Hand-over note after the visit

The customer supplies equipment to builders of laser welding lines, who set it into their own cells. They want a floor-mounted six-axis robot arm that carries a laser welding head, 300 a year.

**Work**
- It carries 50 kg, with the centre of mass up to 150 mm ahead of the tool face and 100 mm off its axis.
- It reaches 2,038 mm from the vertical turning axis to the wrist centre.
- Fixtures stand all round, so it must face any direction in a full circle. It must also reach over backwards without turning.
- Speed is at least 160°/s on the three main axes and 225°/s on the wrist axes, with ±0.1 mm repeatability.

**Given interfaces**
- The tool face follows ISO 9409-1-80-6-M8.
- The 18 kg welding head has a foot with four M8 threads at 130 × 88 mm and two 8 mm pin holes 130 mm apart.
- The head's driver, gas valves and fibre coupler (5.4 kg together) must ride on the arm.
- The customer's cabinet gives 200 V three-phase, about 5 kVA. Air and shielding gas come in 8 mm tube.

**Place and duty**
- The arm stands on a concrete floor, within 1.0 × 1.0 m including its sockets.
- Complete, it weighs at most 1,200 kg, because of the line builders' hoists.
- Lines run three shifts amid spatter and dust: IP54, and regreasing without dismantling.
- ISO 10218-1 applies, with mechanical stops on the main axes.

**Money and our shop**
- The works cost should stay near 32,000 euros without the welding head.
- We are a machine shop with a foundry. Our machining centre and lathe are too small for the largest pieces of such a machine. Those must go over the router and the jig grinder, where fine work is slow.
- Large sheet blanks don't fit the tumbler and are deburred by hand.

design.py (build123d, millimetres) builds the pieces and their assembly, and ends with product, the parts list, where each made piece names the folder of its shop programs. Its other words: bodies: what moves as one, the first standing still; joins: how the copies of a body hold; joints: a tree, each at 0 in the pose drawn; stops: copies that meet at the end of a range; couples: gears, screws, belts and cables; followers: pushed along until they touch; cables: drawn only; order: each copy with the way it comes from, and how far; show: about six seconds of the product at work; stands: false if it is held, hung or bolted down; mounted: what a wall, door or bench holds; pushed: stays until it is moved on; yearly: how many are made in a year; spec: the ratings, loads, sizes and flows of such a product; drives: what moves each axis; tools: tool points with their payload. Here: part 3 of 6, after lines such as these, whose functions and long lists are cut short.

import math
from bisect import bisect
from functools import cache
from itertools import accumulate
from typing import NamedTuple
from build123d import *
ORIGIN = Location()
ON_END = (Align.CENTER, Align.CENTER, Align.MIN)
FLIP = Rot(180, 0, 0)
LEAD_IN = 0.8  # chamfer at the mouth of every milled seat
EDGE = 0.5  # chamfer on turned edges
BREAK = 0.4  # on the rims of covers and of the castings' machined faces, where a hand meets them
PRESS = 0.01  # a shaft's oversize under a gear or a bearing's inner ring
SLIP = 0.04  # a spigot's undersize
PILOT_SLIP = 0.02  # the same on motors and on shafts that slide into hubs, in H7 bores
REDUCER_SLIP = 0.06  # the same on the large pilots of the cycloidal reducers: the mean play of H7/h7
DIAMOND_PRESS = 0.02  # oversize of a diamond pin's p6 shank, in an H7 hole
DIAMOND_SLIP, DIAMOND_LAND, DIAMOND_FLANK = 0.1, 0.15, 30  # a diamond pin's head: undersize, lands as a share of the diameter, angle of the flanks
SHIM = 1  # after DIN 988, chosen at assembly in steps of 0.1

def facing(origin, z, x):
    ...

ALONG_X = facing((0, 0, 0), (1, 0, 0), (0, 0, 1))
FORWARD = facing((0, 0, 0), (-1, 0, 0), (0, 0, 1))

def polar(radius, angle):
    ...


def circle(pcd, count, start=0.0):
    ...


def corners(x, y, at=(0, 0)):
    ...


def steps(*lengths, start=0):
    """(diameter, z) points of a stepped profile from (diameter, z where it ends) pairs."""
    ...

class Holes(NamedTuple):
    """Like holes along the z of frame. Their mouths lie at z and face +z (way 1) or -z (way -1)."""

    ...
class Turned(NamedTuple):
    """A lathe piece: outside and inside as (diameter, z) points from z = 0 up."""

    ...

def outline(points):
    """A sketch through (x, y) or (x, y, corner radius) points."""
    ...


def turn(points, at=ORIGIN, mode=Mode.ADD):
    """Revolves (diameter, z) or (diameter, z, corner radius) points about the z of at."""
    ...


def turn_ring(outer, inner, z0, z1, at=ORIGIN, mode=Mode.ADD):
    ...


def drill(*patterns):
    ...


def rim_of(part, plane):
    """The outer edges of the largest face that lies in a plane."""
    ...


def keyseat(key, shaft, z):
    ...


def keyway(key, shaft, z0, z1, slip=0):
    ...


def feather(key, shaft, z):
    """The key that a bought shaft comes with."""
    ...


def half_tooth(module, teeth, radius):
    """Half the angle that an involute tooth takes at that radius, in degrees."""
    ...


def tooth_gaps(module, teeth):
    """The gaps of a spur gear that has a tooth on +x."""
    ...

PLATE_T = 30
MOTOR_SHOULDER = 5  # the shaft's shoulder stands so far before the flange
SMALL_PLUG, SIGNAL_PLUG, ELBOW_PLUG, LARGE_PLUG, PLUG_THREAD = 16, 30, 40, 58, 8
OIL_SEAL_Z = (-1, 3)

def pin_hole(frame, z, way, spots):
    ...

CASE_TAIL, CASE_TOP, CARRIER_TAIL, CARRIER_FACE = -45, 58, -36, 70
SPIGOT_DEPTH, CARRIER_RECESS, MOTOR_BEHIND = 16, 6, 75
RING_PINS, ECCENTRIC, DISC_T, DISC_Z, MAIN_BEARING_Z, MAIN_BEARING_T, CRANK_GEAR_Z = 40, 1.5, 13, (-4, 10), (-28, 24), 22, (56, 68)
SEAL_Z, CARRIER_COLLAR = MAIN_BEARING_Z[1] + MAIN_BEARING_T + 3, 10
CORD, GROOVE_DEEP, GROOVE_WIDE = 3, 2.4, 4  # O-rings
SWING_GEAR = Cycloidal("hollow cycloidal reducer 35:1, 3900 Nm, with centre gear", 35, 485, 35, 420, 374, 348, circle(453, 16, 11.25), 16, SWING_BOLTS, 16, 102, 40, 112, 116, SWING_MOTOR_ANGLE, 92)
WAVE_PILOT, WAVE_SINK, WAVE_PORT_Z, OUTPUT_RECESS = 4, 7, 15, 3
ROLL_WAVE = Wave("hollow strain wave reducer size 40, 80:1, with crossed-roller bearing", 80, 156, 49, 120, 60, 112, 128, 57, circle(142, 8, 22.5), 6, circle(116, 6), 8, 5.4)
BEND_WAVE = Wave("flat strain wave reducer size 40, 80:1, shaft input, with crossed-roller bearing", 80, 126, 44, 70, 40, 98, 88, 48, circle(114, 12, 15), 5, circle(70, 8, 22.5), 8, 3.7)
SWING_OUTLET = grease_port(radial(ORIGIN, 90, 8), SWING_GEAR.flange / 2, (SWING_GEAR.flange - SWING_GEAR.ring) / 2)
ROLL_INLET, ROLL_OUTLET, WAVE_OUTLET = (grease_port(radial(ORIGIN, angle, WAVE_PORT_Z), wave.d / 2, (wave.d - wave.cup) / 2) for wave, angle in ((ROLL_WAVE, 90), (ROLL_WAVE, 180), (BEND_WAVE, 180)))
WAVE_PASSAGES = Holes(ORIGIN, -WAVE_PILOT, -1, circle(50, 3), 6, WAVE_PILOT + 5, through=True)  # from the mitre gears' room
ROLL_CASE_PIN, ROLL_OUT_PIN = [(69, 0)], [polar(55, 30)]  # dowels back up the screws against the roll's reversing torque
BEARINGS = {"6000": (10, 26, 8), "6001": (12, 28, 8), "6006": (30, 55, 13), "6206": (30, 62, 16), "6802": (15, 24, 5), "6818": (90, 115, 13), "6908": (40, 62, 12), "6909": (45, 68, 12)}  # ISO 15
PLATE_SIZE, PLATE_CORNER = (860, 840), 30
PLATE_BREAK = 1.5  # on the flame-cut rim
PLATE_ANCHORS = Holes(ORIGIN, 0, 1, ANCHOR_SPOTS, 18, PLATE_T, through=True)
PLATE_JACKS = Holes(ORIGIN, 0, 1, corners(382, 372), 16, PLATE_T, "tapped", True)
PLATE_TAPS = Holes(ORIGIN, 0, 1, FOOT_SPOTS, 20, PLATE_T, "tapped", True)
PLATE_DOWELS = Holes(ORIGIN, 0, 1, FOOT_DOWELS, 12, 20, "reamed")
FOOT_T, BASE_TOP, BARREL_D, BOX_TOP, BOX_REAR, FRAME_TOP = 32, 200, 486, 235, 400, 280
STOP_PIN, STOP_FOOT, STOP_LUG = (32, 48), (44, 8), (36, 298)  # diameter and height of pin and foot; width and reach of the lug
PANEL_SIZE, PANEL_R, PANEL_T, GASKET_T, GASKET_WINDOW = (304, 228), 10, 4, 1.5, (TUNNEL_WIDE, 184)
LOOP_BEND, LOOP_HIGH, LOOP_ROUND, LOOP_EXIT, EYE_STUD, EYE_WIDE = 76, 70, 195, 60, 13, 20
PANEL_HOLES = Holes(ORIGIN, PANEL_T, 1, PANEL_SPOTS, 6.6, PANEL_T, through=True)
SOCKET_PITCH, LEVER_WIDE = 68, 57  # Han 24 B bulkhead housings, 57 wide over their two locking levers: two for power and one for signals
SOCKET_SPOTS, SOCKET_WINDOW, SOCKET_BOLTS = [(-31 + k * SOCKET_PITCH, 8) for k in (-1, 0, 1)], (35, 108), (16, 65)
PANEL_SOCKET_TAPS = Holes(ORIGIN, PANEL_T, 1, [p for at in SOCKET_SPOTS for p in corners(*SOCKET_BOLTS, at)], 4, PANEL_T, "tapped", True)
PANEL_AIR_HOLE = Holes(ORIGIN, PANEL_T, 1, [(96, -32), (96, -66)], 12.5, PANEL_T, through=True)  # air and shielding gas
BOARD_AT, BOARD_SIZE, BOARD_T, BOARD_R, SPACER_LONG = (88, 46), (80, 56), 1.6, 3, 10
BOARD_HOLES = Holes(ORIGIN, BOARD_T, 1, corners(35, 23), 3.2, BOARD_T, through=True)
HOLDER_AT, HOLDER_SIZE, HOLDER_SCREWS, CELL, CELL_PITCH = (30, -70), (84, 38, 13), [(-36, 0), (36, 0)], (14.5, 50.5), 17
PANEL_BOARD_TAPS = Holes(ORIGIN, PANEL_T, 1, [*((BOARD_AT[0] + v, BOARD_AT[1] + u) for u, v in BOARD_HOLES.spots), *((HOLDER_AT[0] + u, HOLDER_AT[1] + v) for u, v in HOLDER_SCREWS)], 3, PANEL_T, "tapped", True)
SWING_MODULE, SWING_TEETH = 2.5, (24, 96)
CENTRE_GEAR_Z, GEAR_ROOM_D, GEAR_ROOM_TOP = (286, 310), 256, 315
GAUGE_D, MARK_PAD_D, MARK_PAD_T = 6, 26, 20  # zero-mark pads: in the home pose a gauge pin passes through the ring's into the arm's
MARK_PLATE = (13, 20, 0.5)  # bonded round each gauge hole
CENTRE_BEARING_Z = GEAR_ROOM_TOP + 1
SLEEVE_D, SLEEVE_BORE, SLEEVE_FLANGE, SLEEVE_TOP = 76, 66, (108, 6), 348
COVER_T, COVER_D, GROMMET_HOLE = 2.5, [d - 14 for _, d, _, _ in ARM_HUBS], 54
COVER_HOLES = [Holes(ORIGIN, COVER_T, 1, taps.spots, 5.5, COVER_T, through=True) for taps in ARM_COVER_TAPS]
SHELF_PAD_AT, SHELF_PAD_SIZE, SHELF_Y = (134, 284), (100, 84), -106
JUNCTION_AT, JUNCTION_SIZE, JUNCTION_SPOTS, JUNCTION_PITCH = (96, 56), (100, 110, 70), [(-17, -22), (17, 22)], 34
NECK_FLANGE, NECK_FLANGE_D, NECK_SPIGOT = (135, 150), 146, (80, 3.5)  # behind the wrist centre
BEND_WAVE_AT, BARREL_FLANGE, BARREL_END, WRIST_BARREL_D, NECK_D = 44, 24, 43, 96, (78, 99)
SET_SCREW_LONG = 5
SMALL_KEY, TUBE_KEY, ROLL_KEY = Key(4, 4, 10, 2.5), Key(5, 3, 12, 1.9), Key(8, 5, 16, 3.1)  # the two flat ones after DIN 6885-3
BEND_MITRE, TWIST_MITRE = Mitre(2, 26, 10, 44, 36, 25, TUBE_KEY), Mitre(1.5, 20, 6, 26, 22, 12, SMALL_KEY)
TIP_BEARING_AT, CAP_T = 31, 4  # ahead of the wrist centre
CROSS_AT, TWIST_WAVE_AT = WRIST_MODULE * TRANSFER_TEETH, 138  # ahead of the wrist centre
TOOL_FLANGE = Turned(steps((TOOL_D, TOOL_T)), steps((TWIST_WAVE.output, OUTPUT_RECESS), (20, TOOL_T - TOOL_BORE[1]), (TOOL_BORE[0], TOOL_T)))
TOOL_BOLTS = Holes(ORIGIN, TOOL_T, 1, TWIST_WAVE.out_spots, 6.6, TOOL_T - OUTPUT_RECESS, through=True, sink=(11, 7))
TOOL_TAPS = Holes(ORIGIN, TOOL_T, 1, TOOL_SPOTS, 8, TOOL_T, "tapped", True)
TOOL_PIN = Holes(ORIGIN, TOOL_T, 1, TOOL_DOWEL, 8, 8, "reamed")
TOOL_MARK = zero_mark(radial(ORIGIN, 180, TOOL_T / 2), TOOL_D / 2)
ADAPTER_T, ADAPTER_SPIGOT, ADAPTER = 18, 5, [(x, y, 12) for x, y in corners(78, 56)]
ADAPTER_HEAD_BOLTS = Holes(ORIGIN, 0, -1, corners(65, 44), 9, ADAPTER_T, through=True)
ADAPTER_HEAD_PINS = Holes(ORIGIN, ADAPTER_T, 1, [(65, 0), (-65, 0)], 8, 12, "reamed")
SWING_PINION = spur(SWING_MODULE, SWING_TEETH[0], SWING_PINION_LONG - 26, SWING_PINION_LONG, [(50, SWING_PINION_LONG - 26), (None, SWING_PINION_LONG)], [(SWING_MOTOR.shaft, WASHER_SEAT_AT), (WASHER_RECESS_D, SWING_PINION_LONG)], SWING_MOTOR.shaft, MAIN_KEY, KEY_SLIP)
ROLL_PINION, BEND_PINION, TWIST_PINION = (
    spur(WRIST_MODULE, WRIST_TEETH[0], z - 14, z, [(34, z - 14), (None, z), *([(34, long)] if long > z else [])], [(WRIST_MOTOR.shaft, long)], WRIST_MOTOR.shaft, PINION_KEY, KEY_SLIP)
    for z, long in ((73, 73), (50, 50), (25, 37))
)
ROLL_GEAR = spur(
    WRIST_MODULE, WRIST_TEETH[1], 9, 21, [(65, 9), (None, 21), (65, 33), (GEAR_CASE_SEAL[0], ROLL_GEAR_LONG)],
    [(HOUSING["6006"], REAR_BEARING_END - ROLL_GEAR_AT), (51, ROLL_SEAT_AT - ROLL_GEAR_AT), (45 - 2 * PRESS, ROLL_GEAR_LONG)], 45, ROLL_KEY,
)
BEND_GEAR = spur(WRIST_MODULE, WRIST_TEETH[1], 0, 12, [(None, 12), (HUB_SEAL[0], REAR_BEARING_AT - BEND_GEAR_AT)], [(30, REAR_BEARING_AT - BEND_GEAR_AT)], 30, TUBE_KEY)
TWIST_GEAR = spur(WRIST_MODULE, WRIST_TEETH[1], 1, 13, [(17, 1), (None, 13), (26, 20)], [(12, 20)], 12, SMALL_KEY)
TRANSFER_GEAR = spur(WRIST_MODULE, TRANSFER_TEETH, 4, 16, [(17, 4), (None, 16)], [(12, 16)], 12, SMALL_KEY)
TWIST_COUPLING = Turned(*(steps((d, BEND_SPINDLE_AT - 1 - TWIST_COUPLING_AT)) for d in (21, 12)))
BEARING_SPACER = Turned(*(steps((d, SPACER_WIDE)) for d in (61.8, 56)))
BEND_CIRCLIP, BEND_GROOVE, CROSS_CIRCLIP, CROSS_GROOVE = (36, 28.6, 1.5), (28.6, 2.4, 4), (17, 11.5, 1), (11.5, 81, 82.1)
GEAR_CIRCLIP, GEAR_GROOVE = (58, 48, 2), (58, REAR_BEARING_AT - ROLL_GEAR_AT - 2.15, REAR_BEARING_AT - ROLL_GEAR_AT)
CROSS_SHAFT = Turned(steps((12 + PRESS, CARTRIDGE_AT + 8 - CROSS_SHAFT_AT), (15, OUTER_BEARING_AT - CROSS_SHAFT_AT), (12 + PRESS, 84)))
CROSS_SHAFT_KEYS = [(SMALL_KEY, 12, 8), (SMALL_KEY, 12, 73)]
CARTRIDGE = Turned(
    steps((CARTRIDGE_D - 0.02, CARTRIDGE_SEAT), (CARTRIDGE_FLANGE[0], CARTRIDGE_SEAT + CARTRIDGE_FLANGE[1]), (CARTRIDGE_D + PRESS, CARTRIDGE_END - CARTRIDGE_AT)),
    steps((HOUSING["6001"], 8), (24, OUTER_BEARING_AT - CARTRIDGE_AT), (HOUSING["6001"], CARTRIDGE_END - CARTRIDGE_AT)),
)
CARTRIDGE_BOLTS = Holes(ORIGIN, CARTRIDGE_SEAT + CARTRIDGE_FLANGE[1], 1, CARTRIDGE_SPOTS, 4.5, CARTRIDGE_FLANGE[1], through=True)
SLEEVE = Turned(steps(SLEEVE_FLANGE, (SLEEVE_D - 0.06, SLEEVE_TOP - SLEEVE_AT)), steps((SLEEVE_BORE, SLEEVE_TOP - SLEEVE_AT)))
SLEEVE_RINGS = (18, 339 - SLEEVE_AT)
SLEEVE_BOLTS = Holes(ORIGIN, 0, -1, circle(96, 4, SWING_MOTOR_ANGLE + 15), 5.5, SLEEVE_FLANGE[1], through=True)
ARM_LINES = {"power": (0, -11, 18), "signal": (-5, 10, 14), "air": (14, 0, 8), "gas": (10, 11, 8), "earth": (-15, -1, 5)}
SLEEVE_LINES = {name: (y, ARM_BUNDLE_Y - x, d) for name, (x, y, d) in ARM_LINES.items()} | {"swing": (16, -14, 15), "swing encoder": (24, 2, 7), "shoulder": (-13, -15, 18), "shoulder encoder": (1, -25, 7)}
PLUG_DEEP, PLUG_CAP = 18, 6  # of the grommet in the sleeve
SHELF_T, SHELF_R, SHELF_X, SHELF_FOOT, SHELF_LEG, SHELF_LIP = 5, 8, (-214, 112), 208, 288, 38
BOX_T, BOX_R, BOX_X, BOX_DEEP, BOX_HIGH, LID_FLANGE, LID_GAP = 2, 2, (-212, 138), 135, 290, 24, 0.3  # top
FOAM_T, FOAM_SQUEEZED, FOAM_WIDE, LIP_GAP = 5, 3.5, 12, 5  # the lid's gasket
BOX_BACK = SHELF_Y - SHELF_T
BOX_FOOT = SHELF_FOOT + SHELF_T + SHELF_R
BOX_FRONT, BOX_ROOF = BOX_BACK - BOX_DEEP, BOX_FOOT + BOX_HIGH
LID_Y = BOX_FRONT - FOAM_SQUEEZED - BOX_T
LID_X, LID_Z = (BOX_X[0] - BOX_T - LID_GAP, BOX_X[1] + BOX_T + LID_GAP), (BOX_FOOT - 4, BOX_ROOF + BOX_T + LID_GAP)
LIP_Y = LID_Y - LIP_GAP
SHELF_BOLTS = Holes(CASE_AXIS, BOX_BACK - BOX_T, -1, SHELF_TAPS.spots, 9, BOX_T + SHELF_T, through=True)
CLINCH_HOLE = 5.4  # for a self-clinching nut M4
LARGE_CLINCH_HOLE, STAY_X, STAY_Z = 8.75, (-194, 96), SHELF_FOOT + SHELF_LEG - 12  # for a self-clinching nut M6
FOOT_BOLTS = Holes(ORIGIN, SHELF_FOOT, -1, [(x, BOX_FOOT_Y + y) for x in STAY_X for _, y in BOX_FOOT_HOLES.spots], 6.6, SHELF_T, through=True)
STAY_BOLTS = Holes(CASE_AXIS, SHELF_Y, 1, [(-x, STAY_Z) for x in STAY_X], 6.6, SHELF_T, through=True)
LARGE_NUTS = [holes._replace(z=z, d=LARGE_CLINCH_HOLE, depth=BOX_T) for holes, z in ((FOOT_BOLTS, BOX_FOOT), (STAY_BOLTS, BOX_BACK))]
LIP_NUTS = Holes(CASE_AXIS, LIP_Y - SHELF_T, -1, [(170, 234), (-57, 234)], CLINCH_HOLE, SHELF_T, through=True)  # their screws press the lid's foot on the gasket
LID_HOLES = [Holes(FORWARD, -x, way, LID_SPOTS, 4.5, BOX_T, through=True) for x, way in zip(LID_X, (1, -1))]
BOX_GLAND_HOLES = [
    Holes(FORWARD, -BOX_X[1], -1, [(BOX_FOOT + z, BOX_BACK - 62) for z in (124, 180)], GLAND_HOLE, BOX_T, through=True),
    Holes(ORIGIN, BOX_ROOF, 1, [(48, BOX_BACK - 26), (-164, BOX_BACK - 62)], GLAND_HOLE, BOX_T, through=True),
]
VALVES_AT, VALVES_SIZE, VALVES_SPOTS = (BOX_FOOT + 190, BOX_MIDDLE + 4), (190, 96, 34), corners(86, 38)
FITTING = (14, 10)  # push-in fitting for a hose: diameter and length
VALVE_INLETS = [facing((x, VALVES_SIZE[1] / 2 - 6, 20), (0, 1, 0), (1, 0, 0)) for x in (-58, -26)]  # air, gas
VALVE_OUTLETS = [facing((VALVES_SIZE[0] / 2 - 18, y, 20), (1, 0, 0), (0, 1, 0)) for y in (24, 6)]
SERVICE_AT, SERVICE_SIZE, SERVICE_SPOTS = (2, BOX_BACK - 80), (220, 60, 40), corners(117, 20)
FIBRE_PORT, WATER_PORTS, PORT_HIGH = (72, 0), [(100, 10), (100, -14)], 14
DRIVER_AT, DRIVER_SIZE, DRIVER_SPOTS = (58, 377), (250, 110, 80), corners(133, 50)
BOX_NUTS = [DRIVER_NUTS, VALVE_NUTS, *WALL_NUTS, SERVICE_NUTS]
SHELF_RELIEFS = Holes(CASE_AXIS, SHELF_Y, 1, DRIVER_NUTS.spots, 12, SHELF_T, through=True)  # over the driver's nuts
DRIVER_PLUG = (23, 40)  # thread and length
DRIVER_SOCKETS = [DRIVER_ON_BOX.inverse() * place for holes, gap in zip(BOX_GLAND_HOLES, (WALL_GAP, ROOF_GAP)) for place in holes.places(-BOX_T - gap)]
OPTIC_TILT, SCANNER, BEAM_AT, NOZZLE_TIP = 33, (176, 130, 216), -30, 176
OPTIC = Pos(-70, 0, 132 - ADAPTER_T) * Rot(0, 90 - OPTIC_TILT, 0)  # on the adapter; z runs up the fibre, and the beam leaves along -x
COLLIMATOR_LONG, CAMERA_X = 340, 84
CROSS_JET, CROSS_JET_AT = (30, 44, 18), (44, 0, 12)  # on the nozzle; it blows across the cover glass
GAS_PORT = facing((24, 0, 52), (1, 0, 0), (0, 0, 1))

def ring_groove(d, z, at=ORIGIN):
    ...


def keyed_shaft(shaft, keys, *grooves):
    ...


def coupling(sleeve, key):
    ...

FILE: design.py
def make_twist_coupling():
    return coupling(TWIST_COUPLING, SMALL_KEY)


SWING_STOP_PIN = Turned(steps(STOP_FOOT, STOP_PIN))


def make_stop_pin():
    with BuildPart() as pin:
        turn(SWING_STOP_PIN.section(2 * EDGE))
    return pin.part


def make_cross_shaft():
    return keyed_shaft(CROSS_SHAFT, CROSS_SHAFT_KEYS, CROSS_GROOVE)


def make_cartridge():
    with BuildPart() as cartridge:
        turn(CARTRIDGE.section())
        drill(CARTRIDGE_BOLTS)
    return cartridge.part


def make_bearing_spacer():
    with BuildPart() as spacer:
        turn(BEARING_SPACER.section())
    return spacer.part


def make_cable_sleeve():
    with BuildPart() as sleeve:
        turn(SLEEVE.section(2 * EDGE))
        for z in SLEEVE_RINGS:
            ring_groove(SLEEVE_D, z)
        drill(SLEEVE_BOLTS)
    return sleeve.part


def make_tool_flange():
    with BuildPart() as flange:
        turn(TOOL_FLANGE.section())
        drill(TOOL_BOLTS, TOOL_TAPS, TOOL_PIN, TOOL_MARK)
    return flange.part


def spur_gear(gear, *grooves):
    with BuildPart() as part:
        turn(gear.blank.section())
        for d, z0, z1 in grooves:
            turn_ring(d, 0, z0, z1, mode=Mode.SUBTRACT)
        extrude(Pos(0, 0, gear.z0 - 1) * tooth_gaps(gear.module, gear.teeth), gear.z1 - gear.z0 + 2, dir=(0, 0, 1), mode=Mode.SUBTRACT)
        keyway(gear.key, gear.bore, 0, gear.blank.length, gear.key_slip)
    return part.part


def make_swing_pinion():
    return spur_gear(SWING_PINION)


def make_roll_pinion():
    return spur_gear(ROLL_PINION)


def make_bend_pinion():
    return spur_gear(BEND_PINION)


def make_twist_pinion():
    return spur_gear(TWIST_PINION)


def make_roll_gear():
    return spur_gear(ROLL_GEAR, GEAR_GROOVE)


def make_bend_gear():
    return spur_gear(BEND_GEAR)


def make_twist_gear():
    return spur_gear(TWIST_GEAR)


def make_transfer_gear():
    return spur_gear(TRANSFER_GEAR)


# ================================================================ sheet pieces and the board

PLATE_OUTLINE = [(a * (PLATE_SIZE[0] / 2 - u), b * (PLATE_SIZE[1] / 2 - v)) for a, b in corners(1, 1) for u, v in [(0, PLATE_CORNER), (PLATE_CORNER, 0)][:: a * b]]
PANEL_OUTLINE = [(x, y, PANEL_R) for x, y in corners(PANEL_SIZE[0] / 2, PANEL_SIZE[1] / 2)]
SOCKET_WINDOWS = [[(x, y, 2) for x, y in corners(SOCKET_WINDOW[0] / 2, SOCKET_WINDOW[1] / 2, at)] for at in SOCKET_SPOTS]
GASKET_OPENING = [(x, y, 4) for x, y in corners(GASKET_WINDOW[0] / 2, GASKET_WINDOW[1] / 2)]
BOARD_OUTLINE = [(x, y, BOARD_R) for x, y in corners(BOARD_SIZE[0] / 2, BOARD_SIZE[1] / 2)]


def make_floor_plate():
    with BuildPart() as plate:
        extrude(outline(PLATE_OUTLINE), -PLATE_T)
        chamfer(plate.edges().group_by(Axis.Z)[-1], PLATE_BREAK)
        drill(PLATE_ANCHORS, PLATE_JACKS, PLATE_TAPS, PLATE_DOWELS)
    return plate.part


def make_connector_panel():
    with BuildPart() as panel:
        extrude(outline(PANEL_OUTLINE), PANEL_T)
        chamfer(rim_of(panel, Plane.XY.offset(PANEL_T)), BREAK)
        for window in SOCKET_WINDOWS:
            extrude(outline(window), PANEL_T, mode=Mode.SUBTRACT)
        drill(PANEL_HOLES, PANEL_SOCKET_TAPS, PANEL_AIR_HOLE, PANEL_BOARD_TAPS)
    return panel.part


def make_panel_gasket():
    with BuildPart() as gasket:
        extrude(outline(PANEL_OUTLINE), GASKET_T)
        extrude(outline(GASKET_OPENING), GASKET_T, mode=Mode.SUBTRACT)
        drill(PANEL_HOLES)
    return gasket.part


def hub_cover(d, holes):
    with BuildPart() as cover:
        turn_ring(d, GROMMET_HOLE, 0, COVER_T)
        chamfer(rim_of(cover, Plane.XY.offset(COVER_T)), BREAK)
        drill(holes)
    return cover.part


def make_shoulder_cover():
    return hub_cover(COVER_D[0], COVER_HOLES[0])


def make_elbow_cover():
    return hub_cover(COVER_D[1], COVER_HOLES[1])


def channel(u0, u1, v, legs, t, r):
    """A bent U as a sketch: outside from u0 to u1, its web's outside at v, its legs ending at legs."""
    way = math.copysign(1, legs[0] - v)
    return outline([(u0, legs[0]), (u0, v, r + t), (u1, v, r + t), (u1, legs[1]), (u1 - t, legs[1]), (u1 - t, v + way * t, r), (u0 + t, v + way * t, r), (u0 + t, legs[0])])


def make_box_shelf():
    with BuildPart() as shelf:
        profile = channel(LIP_Y - SHELF_T, SHELF_Y, SHELF_FOOT, (SHELF_FOOT + SHELF_LIP, SHELF_FOOT + SHELF_LEG), SHELF_T, SHELF_R)
        extrude(Location(Plane.YZ.offset(SHELF_X[0])) * profile, SHELF_X[1] - SHELF_X[0])
        drill(SHELF_BOLTS, LIP_NUTS, FOOT_BOLTS, STAY_BOLTS, SHELF_RELIEFS)
    return shelf.part


BOX_NOTCH = BOX_T + BOX_R + 0.5  # each bend stops so far short of the corner
BOX_SEAM, BOX_RELIEF = BOX_T + 0.2, 6  # beyond the relief the walls meet edge to edge; the sealer in the seam is not drawn


def make_elbow_box():
    long = BOX_X[1] - BOX_X[0]
    with BuildPart() as box:
        ends = channel(*BOX_X, BOX_BACK, (BOX_FRONT, BOX_FRONT), BOX_T, BOX_R)
        extrude(Pos(0, 0, BOX_FOOT + BOX_NOTCH) * ends, BOX_HIGH - 2 * BOX_NOTCH)
        floor_and_roof = channel(BOX_FOOT, BOX_ROOF, BOX_BACK, (BOX_FRONT, BOX_FRONT), BOX_T, BOX_R)
        extrude(FORWARD * Pos(0, 0, BOX_NOTCH - BOX_X[1]) * floor_and_roof, long - 2 * BOX_NOTCH)
        with BuildSketch(Plane.XZ.offset(-BOX_FRONT)), Locations((sum(BOX_X) / 2, BOX_FOOT + BOX_HIGH / 2)):
            with GridLocations(long - BOX_T, 0, 2, 1):
                Rectangle(BOX_T, BOX_HIGH - 2 * BOX_SEAM)
            with GridLocations(0, BOX_HIGH - BOX_T, 1, 2):
                Rectangle(long - 2 * BOX_SEAM, BOX_T)
        extrude(amount=BOX_RELIEF - BOX_DEEP)
        drill(SHELF_BOLTS, *BOX_NUTS, *LARGE_NUTS, *BOX_GLAND_HOLES)
    return box.part


def make_box_lid():
    """Its flanges lap over the box's ends and roof."""
    (foot, top), edge = LID_Z, LID_Y + LID_FLANGE
    with BuildPart() as lid:
        extrude(Pos(0, 0, foot) * channel(*LID_X, LID_Y, (edge, edge), BOX_T, BOX_R), top - BOX_NOTCH - foot)
        eave = outline([(foot, LID_Y), (top, LID_Y, BOX_R + BOX_T), (top, edge), (top - BOX_T, edge), (top - BOX_T, LID_Y + BOX_T, BOX_R), (foot, LID_Y + BOX_T)])
        extrude(FORWARD * Pos(0, 0, BOX_NOTCH - LID_X[1]) * eave, LID_X[1] - LID_X[0] - 2 * BOX_NOTCH)
        drill(*LID_HOLES)
    return lid.part


FOAM_RIM = [(BOX_X[1], BOX_ROOF), (BOX_X[0], BOX_ROOF), (BOX_X[0], LID_Z[0]), (BOX_X[1], LID_Z[0])]
FOAM_OPENING = [(x - u, z - v, 4) for (x, z), (u, v) in zip(FOAM_RIM, corners(FOAM_WIDE, FOAM_WIDE))]


def make_lid_gasket():
    with BuildPart() as gasket:
        extrude(outline(FOAM_RIM), FOAM_T)
        extrude(outline(FOAM_OPENING), FOAM_T, mode=Mode.SUBTRACT)
    return gasket.part


def make_battery_board():
    with BuildPart() as board:
        extrude(outline(BOARD_OUTLINE), BOARD_T)
        drill(BOARD_HOLES)
    return board.part


# ================================================================ bought: motors


def motor_layout(motor):
    """Bore of the frame, its rear face, and the z where stator and brake start and end."""
    rear = motor.cap - motor.length
    front = -motor.flange - 14
    run = rear + 14 - front
    return 0.86 * motor.across, rear, (front + motor.stator_share * run, front), (front + run, front + 0.76 * run)


def motor_bearing_places(motor):
    return [Pos(0, 0, -12), Pos(0, 0, motor.cap - motor.length + 2)]


BRAKE_HOUSING = 0.93  # behind the ribbed stator the body steps down to this share of its width


def make_motor_frame(motor):
    inside, rear, stator, brake = motor_layout(motor)
    half, cut, cap = motor.side / 2, 0.09 * motor.side, 0.6 * motor.side
    with BuildPart() as frame:
        extrude(outline([(a * (half - u), b * (half - v)) for a, b in corners(1, 1) for u, v in [(0, cut), (cut, 0)][:: a * b]]), -motor.flange)
        for across, z0, z1 in ((BRAKE_HOUSING * motor.across - 3, rear + 1, stator[0]), (motor.across - 3, stator[0], -motor.flange), (motor.across, stator[0], stator[1] + 4), (BRAKE_HOUSING * motor.across, rear, stator[0] - 3)):
            extrude(Pos(0, 0, z0) * outline([(x, y, motor.side / 20) for x, y in circle(across / math.cos(math.pi / 8), 8, 22.5)]), z1 - z0)
        with BuildSketch(Plane.XY.offset(stator[0])), PolarLocations(motor.across / 2, 3, 90, 270), GridLocations(0, motor.side / 5, 1, 2):
            Rectangle(motor.side / 30, motor.side / 16)
        extrude(amount=stator[1] + 4 - stator[0], mode=Mode.SUBTRACT)
        turn([(0, 3), (motor.pilot - 1, 3), (motor.pilot - PILOT_SLIP, 2.5), (motor.pilot - PILOT_SLIP, 0), (0, 0)])
        turn([(0, rear), (cap + 2, rear), (cap, -motor.length, 5), (0, -motor.length)])
        for which, d in (("power", motor.power_plug), ("encoder", SMALL_PLUG)):
            extrude(motor.socket(which) * outline([(x, y, 3) for x, y in corners(d / 2 + 6, d / 2 + 6)]), -6 - 0.08 * motor.side)
            turn_ring(d, 0, 0, PLUG_THREAD, motor.socket(which))
        seat, way = motor.shaft + 24, motor.shaft + 7
        turn([(0, 3), *steps((motor.shaft + 20, OIL_SEAL_Z[0]), (way, -2), (seat, -12), (inside, rear + 12), (seat, rear + 2), (way, rear), (cap - 8, 4 - motor.length), start=3), (0, 4 - motor.length)], mode=Mode.SUBTRACT)
        drill(Holes(ORIGIN, 0, 1, motor.bolts(), 1.125 * motor.bolt, motor.flange, through=True))
    return frame.part


def make_motor_stator(motor):
    inside, _, (z0, z1), _ = motor_layout(motor)
    gap, head = 0.62 * inside, 0.13 * (z1 - z0)
    with BuildPart() as stator:
        turn([(gap + 4, z0, 2), (inside - 8, z0, 2), (inside - 8, z0 + head), (inside, z0 + head), (inside, z1 - head), (inside - 8, z1 - head), (inside - 8, z1, 2), (gap + 4, z1, 2), (gap + 4, z1 - head), (gap, z1 - head), (gap, z0 + head), (gap + 4, z0 + head)])
    return stator.part


def make_motor_rotor(motor):
    inside, rear, (z0, z1), _ = motor_layout(motor)
    head, journal = 0.13 * (z1 - z0), motor.shaft + 6
    with BuildPart() as rotor:
        turn(Turned(steps((9, rear - 1), (journal, z0 + head), (0.62 * inside - 1.6, z1 - head), (journal, MOTOR_SHOULDER), (motor.shaft - 0.01, motor.reach), start=rear - motor.cap / 2)).outside + [(0, motor.reach), (0, rear - motor.cap / 2)])
        chamfer(rotor.edges().group_by(Axis.Z)[-1], EDGE)
        feather(motor.key, motor.shaft, (motor.reach + MOTOR_SHOULDER) / 2)
        drill(Holes(ORIGIN, motor.reach, 1, [(0, 0)], motor.end_screw, 20, "tapped"))
    return rotor.part


def plain_ring(outer, inner, z0, z1):
    with BuildPart() as ring:
        turn_ring(outer, inner, z0, z1)
    return ring.part


def make_motor_bearing(motor):
    return plain_ring(motor.shaft + 24, motor.shaft + 6.06, 0, 10)


LIP_GRIP, SEAL_PRESS = 1.5, 0.06  # on the diameter

def make_lip_seal(seat, shaft, back, lip):
    """A radial shaft seal; its lip faces the grease."""
    way, wall = math.copysign(1, lip - back), min(1.5, (seat - shaft) / 8)
    heel, floor = shaft + 4 * wall / 3, back + wall * way
    with BuildPart() as seal:
        turn([(seat, lip), (seat, back), (heel, back), (shaft - LIP_GRIP / 3, lip - way), (heel, lip), (2 * heel - shaft, floor), (seat - 2 * wall, floor), (seat - 2 * wall, lip)])
    return seal.part


@cache
def make_shaft_seal(shaft, seat, wide):
    return make_lip_seal(seat + SEAL_PRESS, shaft, 0, wide)


def make_motor_seal(motor):
    return make_lip_seal(motor.shaft + 20, motor.shaft + 6, *OIL_SEAL_Z)


def make_motor_brake(motor):
    inside, _, _, (z0, z1) = motor_layout(motor)
    with BuildPart() as brake:
        turn([(motor.shaft + 7, z0), (inside, z0), (inside, z1 - 8), (inside - 14, z1 - 8), (inside - 14, z1 - 4), (inside - 4, z1 - 4), (inside - 4, z1), (motor.shaft + 7, z1)])
    return brake.part


def make_motor_encoder(motor):
    rear = motor_layout(motor)[1]
    with BuildPart() as encoder:
        turn([(motor.shaft + 8, rear), (0.45 * motor.side, rear), (0.45 * motor.side, rear - 0.7 * motor.cap), (0, rear - 0.7 * motor.cap), (0, rear - 0.6 * motor.cap), (9.4, rear - 0.6 * motor.cap), (9.4, rear - 2), (motor.shaft + 8, rear - 2)])
    return encoder.part


def plug_outlet(d):
    """Where the lead leaves an angled plug."""
    return Vector(1.3 * d + 8, 0, PLUG_THREAD + 0.6 * d + 6)


def make_plug(d):
    out = plug_outlet(d)
    with BuildPart() as plug:
        turn([(d, 0), (d + 6, 0), (d + 6, PLUG_THREAD + 4), (d + 1, PLUG_THREAD + 5), (d + 1, out.Z + d / 2 + 1, 0.3 * d), (0, out.Z + d / 2 + 1), (0, PLUG_THREAD + 1), (d, PLUG_THREAD + 1)])
        turn([(0, 0), (0.8 * d, 0), (0.8 * d, 0.8 * d), (d, 0.8 * d), (d, out.X - 5), (0.7 * d, out.X), (0, out.X)], Pos(0, 0, out.Z) * ALONG_X)
    return plug.part


def make_driver_plug():
    d, long = DRIVER_PLUG
    with BuildPart() as plug:
        turn([(d, 0), (d + 5, 0), (d + 5, 14), (d + 2, 15), (d + 2, long - 3), (d - 1, long), (0, long), (0, PLUG_THREAD + 1), (d, PLUG_THREAD + 1)])
    return plug.part


# ================================================================ bought: reducers


def posts(gear, grown=0):
    """The three posts that join the halves of a carrier through the discs."""
    radius, wide = (152, 28) if gear is SWING_GEAR else (0.34 * gear.ring, 0.13 * gear.ring)
    with BuildSketch() as sketch:
        for k in range(3):
            SlotArc(Edge.make_circle(radius, start_angle=-20, end_angle=20).rotate(Axis.Z, gear.first_crank + 60 + 120 * k), wide + grown)
    return sketch.sketch


def make_reducer_case(gear):
    tail, spigot = gear.spigot - 12, gear.spigot - REDUCER_SLIP
    with BuildPart() as case:
        turn(Turned(steps((tail, 1 - SPIGOT_DEPTH + 1), (spigot, 0), (gear.flange, gear.flange_t), (gear.spigot - 4, CASE_TOP), start=CASE_TAIL)).outside + [(gear.ring, CASE_TOP), (gear.ring, CASE_TAIL)])
        ring_groove(gear.spigot, -SPIGOT_DEPTH / 2)
        pin_foot = MAIN_BEARING_Z[0] + MAIN_BEARING_T
        with Locations(*[(x, y, pin_foot) for x, y in circle(gear.ring, RING_PINS, 180 / RING_PINS)]):
            Cylinder(gear.ring / 80, MAIN_BEARING_Z[1] - pin_foot, align=ON_END)
        drill(case_bolts(gear), pin_hole(ORIGIN, 0, -1, gear.case_pin), *([SWING_OUTLET] if gear is SWING_GEAR else []))
    return case.part


def case_bolts(gear):
    return Holes(ORIGIN, gear.flange_t, 1, gear.case_spots, gear.case_bolt + 1.5, gear.flange_t, through=True)


def carrier_bolts(gear):
    if gear is SWING_GEAR:
        return Holes(ORIGIN, CARRIER_TAIL, -1, gear.out_spots, 17.5, CARRIER_FACE - CARRIER_TAIL, through=True)
    return Holes(ORIGIN, CARRIER_FACE, 1, gear.out_spots, gear.out_bolt, 28, "tapped")


SLEEVE_TAPS = Holes(ORIGIN, CARRIER_TAIL, -1, SLEEVE_BOLTS.spots, 5, 12, "tapped")


def make_reducer_carrier(gear):
    d, tail_top, face_foot = gear.carrier - REDUCER_SLIP, MAIN_BEARING_Z[0] + MAIN_BEARING_T, MAIN_BEARING_Z[1]
    with BuildPart() as carrier:
        turn_ring(d, SLEEVE_D if gear is SWING_GEAR else gear.centre, CARRIER_TAIL, tail_top)
        turn([(gear.centre, face_foot), (d, face_foot), (d, CARRIER_FACE - LEAD_IN), (d - 2 * LEAD_IN, CARRIER_FACE), (gear.centre, CARRIER_FACE)])
        for z0, z1 in ((CARRIER_TAIL, MAIN_BEARING_Z[0]), (face_foot + MAIN_BEARING_T, SEAL_Z - 1)):
            turn_ring(gear.carrier + CARRIER_COLLAR, d - 2, z0, z1)
        extrude(Pos(0, 0, tail_top) * posts(gear), face_foot - tail_top, dir=(0, 0, 1))
        for crank in gear.cranks():
            turn([(0, CARRIER_TAIL + 6), *steps((gear.crank, CRANK_GEAR_Z[0] - 2), (2 * gear.crank_at - gear.sun + 1.5, CARRIER_FACE), start=CARRIER_TAIL + 6), (0, CARRIER_FACE)], crank, Mode.SUBTRACT)
        drill(carrier_bolts(gear), pin_hole(ORIGIN, CARRIER_FACE, 1, gear.out_pin), *([SLEEVE_TAPS] if gear is SWING_GEAR else []))
    return carrier.part


def make_reducer_disc(gear):
    lobes, crest = RING_PINS - 1, gear.ring / 2 - gear.ring / 80 - ECCENTRIC - 0.3  # the lobes stand clear of the pins
    with BuildPart() as disc:
        with BuildSketch():
            with BuildLine():
                for k in range(2 * lobes):
                    ThreePointArc(*[polar(crest - ECCENTRIC + lift, (k + part) * 180 / lobes) for part, lift in ((0, 0), (0.5, ECCENTRIC * (-1) ** k), (1, 0))])
            make_face()
            Circle(gear.centre / 2 + 2, mode=Mode.SUBTRACT)
            with Locations(*gear.cranks()):
                Circle(gear.crank / 2 + 3 + ECCENTRIC, mode=Mode.SUBTRACT)
        extrude(amount=DISC_T)
        extrude(posts(gear, 4 * ECCENTRIC), DISC_T, dir=(0, 0, 1), mode=Mode.SUBTRACT)
    return disc.part


def disc_places():
    return [Pos(way * ECCENTRIC, 0, z) for way, z in zip((1, -1), DISC_Z)]


def make_reducer_crank(gear):
    with BuildPart() as crank:
        turn([(0, CARRIER_TAIL + 6), *steps((gear.crank, CRANK_GEAR_Z[0]), (2 * gear.crank_at - gear.sun - 1, CRANK_GEAR_Z[1]), start=CARRIER_TAIL + 6), (0, CRANK_GEAR_Z[1])])
        for place in disc_places():
            turn_ring(gear.crank + 6 + 2 * ECCENTRIC, 0, 0, DISC_T, place)
    return crank.part


def make_reducer_bearing(gear):
    return plain_ring(gear.ring, gear.carrier, 0, MAIN_BEARING_T)


def make_reducer_seal(gear):
    with BuildPart() as seal:
        turn([(gear.ring, SEAL_Z), (gear.ring, CASE_TOP), (gear.carrier + 4, CASE_TOP), (gear.carrier - REDUCER_SLIP, SEAL_Z + 2), (gear.carrier + 3, SEAL_Z + 1), (gear.carrier + 8, CASE_TOP - 3), (gear.ring - 6, CASE_TOP - 3), (gear.ring - 6, SEAL_Z)])
    return seal.part


def make_tail_seal():
    """A radial lip seal, which keeps the swing reducer's grease out of the base."""
    ring, collar, top = SWING_GEAR.ring, SWING_GEAR.carrier + CARRIER_COLLAR, MAIN_BEARING_Z[0] - 1
    with BuildPart() as seal:
        turn([(ring, top), (ring, CARRIER_TAIL), (collar + 2, CARRIER_TAIL), (collar - LIP_GRIP, top - 2), (collar + 2, top - 1), (collar + 6, CARRIER_TAIL + 2), (ring - 4, CARRIER_TAIL + 2), (ring - 4, top)])
    return seal.part


INPUT_SCREW_SEAT = 15  # beyond the end of the motor's shaft


def make_input_gear(gear, motor):
    """Drawn about the motor's flange."""
    z0, z1 = (MOTOR_BEHIND + z for z in CRANK_GEAR_Z)
    with BuildPart() as pinion:
        outside = steps((gear.centre - 6, motor.reach + 4), (gear.sun - 5, z0), (gear.sun, z1), start=MOTOR_SHOULDER + 2)
        turn(outside + steps((motor.shaft, motor.reach), (9, motor.reach + INPUT_SCREW_SEAT), (15, z1), start=MOTOR_SHOULDER + 2)[::-1])
        keyway(motor.key, motor.shaft, 0, motor.reach - 1)
    return pinion.part


def make_centre_gear():
    z0, z1 = (z - BASE_TOP for z in CENTRE_GEAR_Z)
    journal, bearing = BEARINGS["6818"][0], CENTRE_BEARING_Z - BASE_TOP
    end = bearing + BEARINGS["6818"][2]
    with BuildPart() as gear:
        outside = steps((SWING_GEAR.centre - 0.1, CRANK_GEAR_Z[0] - 8), (100, CRANK_GEAR_Z[0]), (SWING_GEAR.sun, z0), (SWING_MODULE * (SWING_TEETH[1] + 2), z1), (journal + 6, bearing), (journal + PRESS, end), start=MAIN_BEARING_Z[1] + 6)
        turn([*outside[:-1], (journal + PRESS, end - EDGE), (journal - 1, end), (SLEEVE_D + 3, end), (SLEEVE_D + 3, outside[0][1])])
        extrude(Pos(0, 0, z0 - 1) * tooth_gaps(SWING_MODULE, SWING_TEETH[1]), z1 - z0 + 2, dir=(0, 0, 1), mode=Mode.SUBTRACT)
    return gear.part


def wave_bolts(wave):
    return Holes(ORIGIN, wave.length, 1, wave.case_spots, 1.1 * wave.case_bolt, wave.length, through=True, sink=(1.6 * wave.case_bolt + 1, WAVE_SINK))


def wave_taps(wave):
    return Holes(ORIGIN, wave.face, 1, wave.out_spots, wave.out_bolt, 15, "tapped")


ROLL_SEAL = (ROLL_WAVE.neck + 15, ROLL_WAVE.neck - 0.2, -WAVE_PILOT, 3)  # keeps the grease out of the forearm
ROLL_WAIST = (151, 2, 10)


def make_wave_case(wave):
    with BuildPart() as case:
        outside = [(wave.pilot - 1, -WAVE_PILOT), (wave.pilot - SLIP, EDGE - WAVE_PILOT), (wave.pilot - SLIP, 0), (wave.d, 0), (wave.d, wave.length - 1), (wave.d - 2, wave.length)]
        turn(outside + steps((wave.neck, 5), (wave.cup + 1, 25), (wave.output + 0.2, wave.length), start=-WAVE_PILOT)[::-1])
        if wave is ROLL_WAVE:
            turn_ring(ROLL_SEAL[0], 0, *ROLL_SEAL[2:], mode=Mode.SUBTRACT)
            turn_ring(wave.d + 2, *ROLL_WAIST, mode=Mode.SUBTRACT)
        drill(wave_bolts(wave), *((ROLL_INLET, ROLL_OUTLET, pin_hole(ORIGIN, 0, -1, ROLL_CASE_PIN)) if wave is ROLL_WAVE else (WAVE_PASSAGES, WAVE_OUTLET)))
    return case.part


def make_wave_output(wave):
    way = 50 if wave is ROLL_WAVE else 0
    front = [(NECK_SPIGOT[0], wave.face), (NECK_SPIGOT[0], wave.face - WAVE_PILOT), (way, wave.face - WAVE_PILOT)] if way else [(0, wave.face)]
    with BuildPart() as output:
        turn([(wave.cup - 2, 6), (wave.cup, 6), (wave.cup, 24), (70, 24), (70, 26), (wave.output - SLIP, 26), (wave.output - SLIP, wave.face - EDGE), (wave.output - 1, wave.face), *front, (way, 22), (wave.cup - 2, 22)])
        drill(wave_taps(wave), *([pin_hole(ORIGIN, wave.face, 1, ROLL_OUT_PIN)] if wave is ROLL_WAVE else []))
    return output.part


def input_key(mitre):
    """From the apex to the middle of the key."""
    return mitre.mounting - mitre.key.length / 2 - 2


def make_wave_generator(wave):
    # The unit's own input bearings, which hold the generator along its axis, are not drawn
    cam = [(wave.neck - 0.2, 7), (wave.cup - 2.4, 7), (wave.cup - 2.4, 20)]
    with BuildPart() as generator:
        if wave is ROLL_WAVE:
            turn([(46, -WAVE_PILOT), (wave.neck - 0.2, -WAVE_PILOT), *cam, (45, 20), (45, EDGE - WAVE_PILOT)])
            keyway(ROLL_KEY, 45, -WAVE_PILOT, 20)
        else:
            mitre, apex = (BEND_MITRE, -BEND_WAVE_AT) if wave is BEND_WAVE else (TWIST_MITRE, CROSS_AT - TWIST_WAVE_AT)
            back = apex + mitre.shoulder
            tip = back - SHIM - mitre.key.length - 4
            shoulder = [] if back > 0 else [(mitre.bore + 6, back), (mitre.bore + 6, 0)]
            turn([(0, tip), (mitre.bore - 1, tip), (mitre.bore - PILOT_SLIP, tip + EDGE), (mitre.bore - PILOT_SLIP, back), *shoulder, (wave.neck - 0.2, max(back, 0)), *cam, (0, 20)])
            keyseat(mitre.key, mitre.bore, apex + input_key(mitre))
    return generator.part


def make_mitre(gear):
    """Straight teeth, which run to the apex."""
    pitch, m = gear.module * gear.teeth / 2, gear.module
    cone, spur_teeth = pitch * 2**0.5, gear.teeth * 2**0.5
    toe = 1 - gear.face / cone
    root = (pitch - 1.25 * m / 2**0.5, pitch + 1.25 * m / 2**0.5)
    flank = [polar(cone + w * m, half_tooth(m, spur_teeth, cone + w * m) * 0.96) for w in (-1.5, -0.6, 0, 0.5, 1)]
    rim = [*((x - cone, y) for x, y in flank), *((x - cone, -y) for x, y in flank[::-1])]
    ends = [facing((f * pitch, 0, f * pitch), (1, 0, 1), (1, 0, -1)) * outline([(f * x, f * y) for x, y in rim]).face() for f in (toe + 0.01, 0.99)]
    tooth = Solid.make_loft([end.outer_wire() for end in ends], ruled=True)
    with BuildPart() as mitre:
        back = root[1] + 1
        turn([(gear.bore, toe * root[1]), (2 * toe * root[0], toe * root[1]), (2 * root[0], root[1]), (2 * root[0] - 2, back), (gear.hub, back), (gear.hub, gear.mounting), (gear.bore + 1, gear.mounting), (gear.bore, gear.mounting - EDGE)])
        add([Rot(0, 0, 360 * k / gear.teeth) * tooth for k in range(gear.teeth)])
        keyway(gear.key, gear.bore, 0, gear.mounting)
        turn_ring(4, 0, -gear.hub / 2, 0, gear.set_screw, Mode.SUBTRACT)
    return mitre.part


# ================================================================ bought: standard parts and fittings


def hexagon(across, z0, z1, mode=Mode.ADD):
    extrude(Pos(0, 0, z0) * outline(circle(across / math.cos(math.pi / 6), 6)), z1 - z0, mode=mode)


def shank(d, length):
    end = min(0.6, 0.12 * d)
    return [(0, -length), (d - 2 * end, -length), (d, end - length), (d, 0)]


@cache
def make_screw(d, length):
    """ISO 4762."""
    head, key = {3: (5.5, 2.5), 4: (7, 3), 5: (8.5, 4), 6: (10, 5), 8: (13, 6), 10: (16, 8), 12: (18, 10), 16: (24, 14), 20: (30, 17)}[d]
    with BuildPart() as screw:
        turn([*shank(d, length), (head, 0), (head, 0.9 * d), (head - 0.18 * d, d), (0, d)])
        hexagon(key, 0.45 * d, d, Mode.SUBTRACT)
    return screw.part


def make_anchor_bolt():
    """ISO 4017 M16; the length that stands in the concrete is left off."""
    with BuildPart() as bolt:
        turn([*shank(16, PLATE_T), (0, 0)])
        hexagon(24, 0, 10)
    return bolt.part


@cache
def make_dowel(d, length):
    with BuildPart() as dowel:
        turn(Turned(steps((d, length))).section(d / 10))
    return dowel.part


@cache
def make_diamond_pin(d, length, sunk):
    """Its round shank is pressed in. Its head bears on two lands, at +y and -y, and leaves the mating hole 0.25 of room each way along x."""
    head, slope = d - DIAMOND_SLIP, math.tan(math.radians(DIAMOND_FLANK))
    waist = DIAMOND_LAND * d / 2 + slope * head / 2
    with BuildPart() as pin:
        turn(Turned([(d + DIAMOND_PRESS, 0), (d + DIAMOND_PRESS, sunk - 1), (head, sunk - EDGE), (head, length)]).section(d / 10))
        with BuildSketch(Plane.XY.offset(sunk - EDGE)):
            Circle(d)
            Polygon((waist, 0), (0, waist / slope), (-waist, 0), (0, -waist / slope), mode=Mode.SUBTRACT)
        extrude(amount=length, mode=Mode.SUBTRACT)
    return pin.part


@cache
def make_washer(outer, inner, thick):
    return plain_ring(outer, inner, 0, thick)


@cache
def make_key(key):
    with BuildPart() as part:
        with BuildSketch():
            SlotOverall(key.length, key.width)
        extrude(amount=key.height)
    return part.part


@cache
def make_inner_ring(name):
    d, outer, wide = BEARINGS[name]
    with BuildPart() as ring:
        turn(Turned(steps((d + 0.32 * (outer - d), wide)), steps((d, wide))).section(0.3))
    return ring.part


@cache
def make_outer_ring(name):
    """With its balls and seals."""
    d, outer, wide = BEARINGS[name]
    seal, race = d + 0.32 * (outer - d) + 0.06, d + 0.72 * (outer - d)
    with BuildPart() as ring:
        turn([(seal, 0.3), (race, 0.3), (race, 0), (outer - 0.6, 0), (outer, 0.3), (outer, wide - 0.3), (outer - 0.6, wide), (race, wide), (race, wide - 0.3), (seal, wide - 0.3)])
    return ring.part


def ring_bore(d):
    return round(d - 2 * GROOVE_DEEP, 1)


@cache
def make_o_ring(d):
    with BuildPart() as ring:
        Torus((ring_bore(d) + CORD) / 2, CORD / 2)
    return ring.part


def make_circlip(outer, inner, thick):
    with BuildPart() as clip:
        turn_ring(outer, inner, -thick, 0)
        with Locations((outer / 2, 0)):
            Box(outer / 2, max(4, outer / 8), 2 * thick + 2, mode=Mode.SUBTRACT)
    return clip.part


def make_set_screw():
    """ISO 4026 M4x5."""
    with BuildPart() as screw:
        turn([*shank(4, SET_SCREW_LONG), (0, 0)])
        hexagon(2, -2, 0, Mode.SUBTRACT)
    return screw.part


def make_mark_plate():
    with BuildPart() as plate:
        extrude(outline([(x, y, 2) for x, y in corners(MARK_PLATE[0] / 2, MARK_PLATE[1] / 2)]), MARK_PLATE[2])
        turn_ring(GAUGE_D + 1, 0, 0, MARK_PLATE[2], mode=Mode.SUBTRACT)
    return plate.part


def make_sealing_cap():
    with BuildPart() as cap:
        turn([(0, CAP_T), (26, CAP_T), (26, 0), (22, 0), (22, CAP_T - 1.5), (0, CAP_T - 1.5)])
    return cap.part


def make_grease_nipple():
    with BuildPart() as nipple:
        turn([*shank(6, 5.5), (6, 4), (4.5, 6), (6.5, 8.5), (4, 11), (0, 11)])
        hexagon(9, 0, 3.5)
    return nipple.part


def make_sealing_plug(d, long):
    with BuildPart() as plug:
        turn([*shank(d, long), (0, 0)])
        hexagon(d / 2, -long / 2, 0, Mode.SUBTRACT)
    return plug.part


def make_stop_pad(pad):
    with BuildPart() as block:
        extrude(outline([(x, y, 3) for x, y in corners(pad.long / 2, pad.wide / 2)]), pad.thick)
        chamfer(block.edges().group_by(Axis.Z)[-1], 1.5)
        drill(pad.bolts)
    return block.part


def make_cable_eye(outer, way, high):
    with BuildPart() as eye:
        turn([*shank(8, EYE_STUD), (14, 0), (14, high - way / 2 - 2), (0, high - way / 2 - 2)])
        turn([(way, -EYE_WIDE / 2, 2), (outer, -EYE_WIDE / 2, 2), (outer, EYE_WIDE / 2, 2), (way, EYE_WIDE / 2, 2)], Pos(0, 0, high) * ALONG_X)
    return eye.part


def line_holes(lines, at=ORIGIN):
    for x, y, d in lines:
        turn_ring(d, 0, -30, 30, at * Pos(x, y), Mode.SUBTRACT)


def clamp_middle(clamp):
    """Its z runs along the lines, and its y away from the stem."""
    return Pos(0, 0, clamp[2]) * Location(Plane.XZ)


def make_cable_clamp(clamp, lines):
    wide, high, middle = clamp
    with BuildPart() as block:
        turn([*shank(8, EYE_STUD), (14, 0), (14, middle - high / 2), (0, middle - high / 2)])
        extrude(clamp_middle(clamp) * outline([(x, y, 10) for x, y in corners(wide / 2, high / 2)]), EYE_WIDE / 2, both=True)
        line_holes(lines, clamp_middle(clamp))
    return block.part


def make_grommet(hole, way, sheet):
    with BuildPart() as grommet:
        turn([(way, -3), (hole - 1, -3), (hole + 2, -0.5), (hole + 2, 0), (hole, 0), (hole, sheet), (hole + 6, sheet), (hole + 6, sheet + 3, 1.5), (way, sheet + 3)])
    return grommet.part


def make_cover_grommet():
    lip = [(0, -4), (GROMMET_HOLE - 1, -4), (GROMMET_HOLE + 3, -1), (GROMMET_HOLE + 3, 0), (GROMMET_HOLE, 0)]
    with BuildPart() as grommet:
        turn([*lip, *((d, COVER_T - z) for d, z in lip[::-1])])
        line_holes(ARM_LINES.values())
    return grommet.part


def make_sleeve_grommet():
    with BuildPart() as grommet:
        turn([(0, -PLUG_DEEP), (SLEEVE_BORE - 2, -PLUG_DEEP), (SLEEVE_BORE + 1, 4 - PLUG_DEEP), (SLEEVE_BORE + 1, 0), (SLEEVE_D - 1, 0), (SLEEVE_D - 1, PLUG_CAP, 3), (0, PLUG_CAP)])
        line_holes(SLEEVE_LINES.values())
    return grommet.part


LUG_T, LUG_END = 1, (-22, 0, 4)


def make_earth_lug():
    with BuildPart() as lug:
        turn_ring(12, 0, 0, LUG_T)
        extrude(outline(corners(7, 2.5, (-7, 0))), LUG_T)
        turn_ring(7, 0, 0, 10, Pos(*LUG_END) * ALONG_X)
        turn_ring(6.4, 0, 0, LUG_T, mode=Mode.SUBTRACT)
    return lug.part


SOCKET_DEEP, SOCKET_HIGH, SOCKET_FLANGE = 18, 28, 4.5  # the flange with its gasket
LEVER, LEVER_T, LEVER_PIVOT = [(30, 10, 5), (46, 10, 5), (77, 34, 4), (77, 52, 4), (66, 52, 4), (30, 22, 5)], 4, (38, 17)  # as it stands when locked


def make_base_socket():
    with BuildPart() as socket:
        extrude(outline([(x, y, 4) for x, y in corners(21.5, 70)]), SOCKET_FLANGE)
        extrude(outline([(x, y, 5) for x, y in corners(21, 58)]), SOCKET_HIGH)
        extrude(outline([(x, y, 2) for x, y in corners(17, 52)]), -SOCKET_DEEP)
        extrude(Pos(0, 0, 14) * outline([(17, 54), (-11, 54), (-17, 48), (-17, -54), (17, -54)]), SOCKET_HIGH, mode=Mode.SUBTRACT)
        for end in (Location(Plane.YZ), Rot(0, 0, 180) * Location(Plane.YZ)):
            for way in (1, -1):
                extrude(end * Pos(0, 0, way * LEVER_WIDE / 2) * outline(LEVER), -way * LEVER_T)
                turn_ring(8, 0, way * 19, way * (LEVER_WIDE / 2 - 1), end * Pos(*LEVER_PIVOT))
            turn_ring(5, 0, 1 - LEVER_WIDE / 2, LEVER_WIDE / 2 - 1, end * Pos(LEVER[3][0] - 3.5, LEVER[3][1] - 5))
        drill(Holes(ORIGIN, SOCKET_FLANGE, 1, corners(*SOCKET_BOLTS), 4.5, SOCKET_FLANGE, through=True))
    return socket.part


def make_air_inlet():
    with BuildPart() as inlet:
        turn([(0, -16), (10, -16), (12, -15), (12, 0), (15, 0), (15, 22, 2), (0, 22)])
        hexagon(17, 0, 7)
        turn_ring(6, 0, -16, 22, mode=Mode.SUBTRACT)
    return inlet.part


def make_thin_nut():
    """ISO 4035 M12."""
    with BuildPart() as nut:
        hexagon(18, 0, 6)
        turn_ring(12, 0, 0, 6, mode=Mode.SUBTRACT)
    return nut.part


@cache
def make_clinch_nut(d):
    hole, body, high = {4: (CLINCH_HOLE, 7.9, 2), 6: (LARGE_CLINCH_HOLE, 11, 4)}[d]
    with BuildPart() as nut:
        turn([(d, -0.9), (hole, -0.9), (hole, 0), (body, 0), (body, high), (d, high)])
    return nut.part


def make_board_spacer():
    with BuildPart() as spacer:
        turn([*shank(3, PANEL_T), (0, 0)])
        hexagon(5.5, 0, SPACER_LONG)
        turn_ring(3, 0, 3, SPACER_LONG, mode=Mode.SUBTRACT)
    return spacer.part


def cell_places():
    return [Pos(-CELL[1] / 2, way * CELL_PITCH / 2, 2 + CELL[0] / 2) * ALONG_X for way in (1, -1)]


def make_cell_holder():
    long, wide, high = HOLDER_SIZE
    with BuildPart() as holder:
        Box(long, wide, 2, align=ON_END)
        Box(CELL[1] + 8, wide, high, align=ON_END)
        for place in cell_places():
            turn_ring(CELL[0] + 0.6, 0, 0, CELL[1], place, Mode.SUBTRACT)
        drill(Holes(ORIGIN, 2, 1, HOLDER_SCREWS, 3.4, 2, through=True))
    return holder.part


def make_cell():
    with BuildPart() as cell:
        turn([(0, 0), *steps((CELL[0], CELL[1] - 1), (5, CELL[1])), (0, CELL[1])])
    return cell.part


JUNCTION_BOLTS = Holes(ORIGIN, -JUNCTION_SIZE[2], -1, JUNCTION_SPOTS, 5.5, JUNCTION_SIZE[2], through=True, sink=(10, JUNCTION_SIZE[2] - 18))
JUNCTION_SOCKETS = [(facing((JUNCTION_SIZE[0] / 2, y, -JUNCTION_SIZE[2] / 2), (1, 0, 0), (0, 0, 1)), d) for y, d in ((-22, LARGE_PLUG), (35, SIGNAL_PLUG))]
JUNCTION_GLANDS = {(row, column): Pos(row * JUNCTION_PITCH, column * JUNCTION_PITCH, -JUNCTION_SIZE[2]) * FLIP for row in (-1, 0, 1) for column in (-1, 0, 1) if (row, column) != (-1, 0)}
USER_GLAND, GLAND = facing((30, -JUNCTION_SIZE[1] / 2, -JUNCTION_SIZE[2] / 2), (0, -1, 0), (0, 0, 1)), (18, 10)


def make_junction_block():
    """The trunks plug in on top. The leads to the motors and to the box are potted in, and end in plugs."""
    with BuildPart() as block:
        extrude(outline([(x, y, 5) for x, y in corners(JUNCTION_SIZE[0] / 2, JUNCTION_SIZE[1] / 2)]), -JUNCTION_SIZE[2])
        for socket, d in JUNCTION_SOCKETS:
            turn_ring(d, 0, 0, PLUG_THREAD, socket)
        for gland in (*JUNCTION_GLANDS.values(), USER_GLAND):
            turn([(0, 0), (GLAND[0], 0), (GLAND[0] - 3, GLAND[1]), (0, GLAND[1])], gland)
        drill(JUNCTION_BOLTS)
    return block.part


DRIVER_BOLTS = Holes(ORIGIN, -3, -1, DRIVER_SPOTS, 4.5, 3, through=True)


def make_scanner_driver():
    long, high, deep = DRIVER_SIZE
    with BuildPart() as driver:
        extrude(outline(corners(long / 2 + 16, high / 2)), -3)
        extrude(outline([(x, y, 4) for x, y in corners(long / 2, high / 2)]), -deep)
        for socket in DRIVER_SOCKETS:
            turn_ring(DRIVER_PLUG[0], 0, -1, PLUG_THREAD, socket)
        drill(DRIVER_BOLTS)
    return driver.part


def fittings(*ports):
    for port in ports:
        turn_ring(FITTING[0], 0, -3, FITTING[1], port)


VALVE_BOLTS = Holes(ORIGIN, 3, 1, VALVES_SPOTS, 4.5, 3, through=True)


def make_gas_valves():
    long, wide, high = VALVES_SIZE
    with BuildPart() as valves:
        extrude(outline([(x, y, 4) for x, y in corners(long / 2, wide / 2)]), 3)
        extrude(outline([(x, y, 3) for x, y in corners(long / 2 - 18, wide / 2 - 6)]), high)
        for x in (-58, -26):
            extrude(Pos(x, 0, high) * outline([(u, v, 3) for u, v in corners(13, 36)]), 34)
        turn([(0, high), *steps((54, high + 26), (40, high + 34), (46, high + 52), start=high), (0, high + 52)], Pos(40, 0))
        fittings(*VALVE_INLETS, *VALVE_OUTLETS)
        drill(VALVE_BOLTS)
    return valves.part


SERVICE_BOLTS = Holes(ORIGIN, 3, 1, SERVICE_SPOTS, 4.5, 3, through=True)


def make_service_block():
    """The head's fibre and water hoses plug in at the rear; those of the laser source and the chiller at the front."""
    long, wide, high = SERVICE_SIZE
    with BuildPart() as block:
        extrude(outline([(x, y, 4) for x, y in corners(long / 2 + 14, wide / 2)]), 3)
        extrude(outline([(x, y, 3) for x, y in corners(long / 2, wide / 2)]), high)
        for (x, y), d in zip((FIBRE_PORT, *WATER_PORTS), (34, 16, 16)):
            for way in (1, -1):
                turn_ring(d, 0, high, high + PORT_HIGH, Pos(way * x, y))
        drill(SERVICE_BOLTS)
    return block.part


HEAD_MOUNT_TAPS = Holes(ORIGIN, 0, -1, ADAPTER_HEAD_BOLTS.spots, 8, 14, "tapped", True)


def make_laser_bracket():
    """The head's angled foot and the spine that carries its optics."""
    spine = SCANNER[0] / 2
    with BuildPart() as bracket:
        extrude(outline(ADAPTER), 14)
        face = [OPTIC * Pos(spine + 6, 0, z) for z in (100, -12)]
        extrude(Location(Plane.XZ) * outline([(-20, 12), (54, 12), (74, 40), *[(p.position.X, p.position.Z) for p in face]]), 34, both=True)
        extrude(OPTIC * Pos(spine + 6, 0, -16) * outline([(x, y, 3) for x, y in corners(6, 60)]), 126)
        drill(HEAD_MOUNT_TAPS, ADAPTER_HEAD_PINS._replace(z=0, way=-1, depth=9))
    return bracket.part


SCANNER_SCREWS = [(76, 96), (-46, 96), (-76, 40), (-74, -66), (14, -106), (52, -90), (76, -14)]  # round the side cover


def make_laser_scanner():
    long, wide, high = SCANNER
    with BuildPart() as scanner:
        extrude(Location(Plane.XZ) * outline([(long / 2, high / 2), (-long / 2 + 36, high / 2, 8), (-long / 2, high / 2 - 60, 20), (-long / 2, -high / 2 + 20, 40), (20, -high / 2 - 14, 40), (long / 2 - 30, -high / 2 + 4, 10), (long / 2, -20)]), wide / 2, both=True)
        for x, z in ((-16, -44), (10, 50)):
            turn([(0, 0), (72, 0), (72, 14), (60, 14), (60, 30, 4), (0, 30)], Pos(x, -wide / 2, z) * Location(Plane.XZ))
        for x, z in SCANNER_SCREWS:
            turn([(0, 0), (10, 0), (10, 4, 1), (5, 4), (5, 2), (0, 2)], Pos(x, -wide / 2, z) * Location(Plane.XZ))
    return scanner.part


def make_laser_collimator():
    with BuildPart() as collimator:
        turn([(0, 0), *steps((92, 14), (74, 96), (84, 120), (70, 190), (88, 204), (96, 286), (52, 306), (34, COLLIMATOR_LONG)), (0, COLLIMATOR_LONG)])
    return collimator.part


def make_laser_camera():
    with BuildPart() as camera:
        extrude(outline([(x, y, 6) for x, y in corners(32, 48)]), 90)
        turn([(0, 90), *steps((46, 130), (56, 150), (44, 180), start=90), (0, 180)])
        extrude(Pos(0, 0, 180) * outline([(x, y, 5) for x, y in corners(30, 34)]), 84)
    return camera.part


def make_laser_nozzle():
    long = NOZZLE_TIP - SCANNER[0] / 2
    with BuildPart() as nozzle:
        turn([(50, 0), (90, 0), (90, 22), (70, 26), (70, 40), (56, 44), (44, long - 16), (16, long), (8, long), (50, 24)])
        turn_ring(50, 0, 0, 4)
        fittings(GAS_PORT)
        turn_ring(4, 0, -20, FITTING[1], GAS_PORT, Mode.SUBTRACT)
        with Locations((0, 0, CROSS_JET_AT[2])):
            Box(100, 36, 10, mode=Mode.SUBTRACT)
        with Locations(CROSS_JET_AT):
            Box(*CROSS_JET, align=(Align.MIN, Align.CENTER, Align.CENTER), mode=Mode.SUBTRACT)
    return nozzle.part


AIR_PORT = facing((CROSS_JET[0], 0, 0), (1, 0, 0), (0, 0, 1))
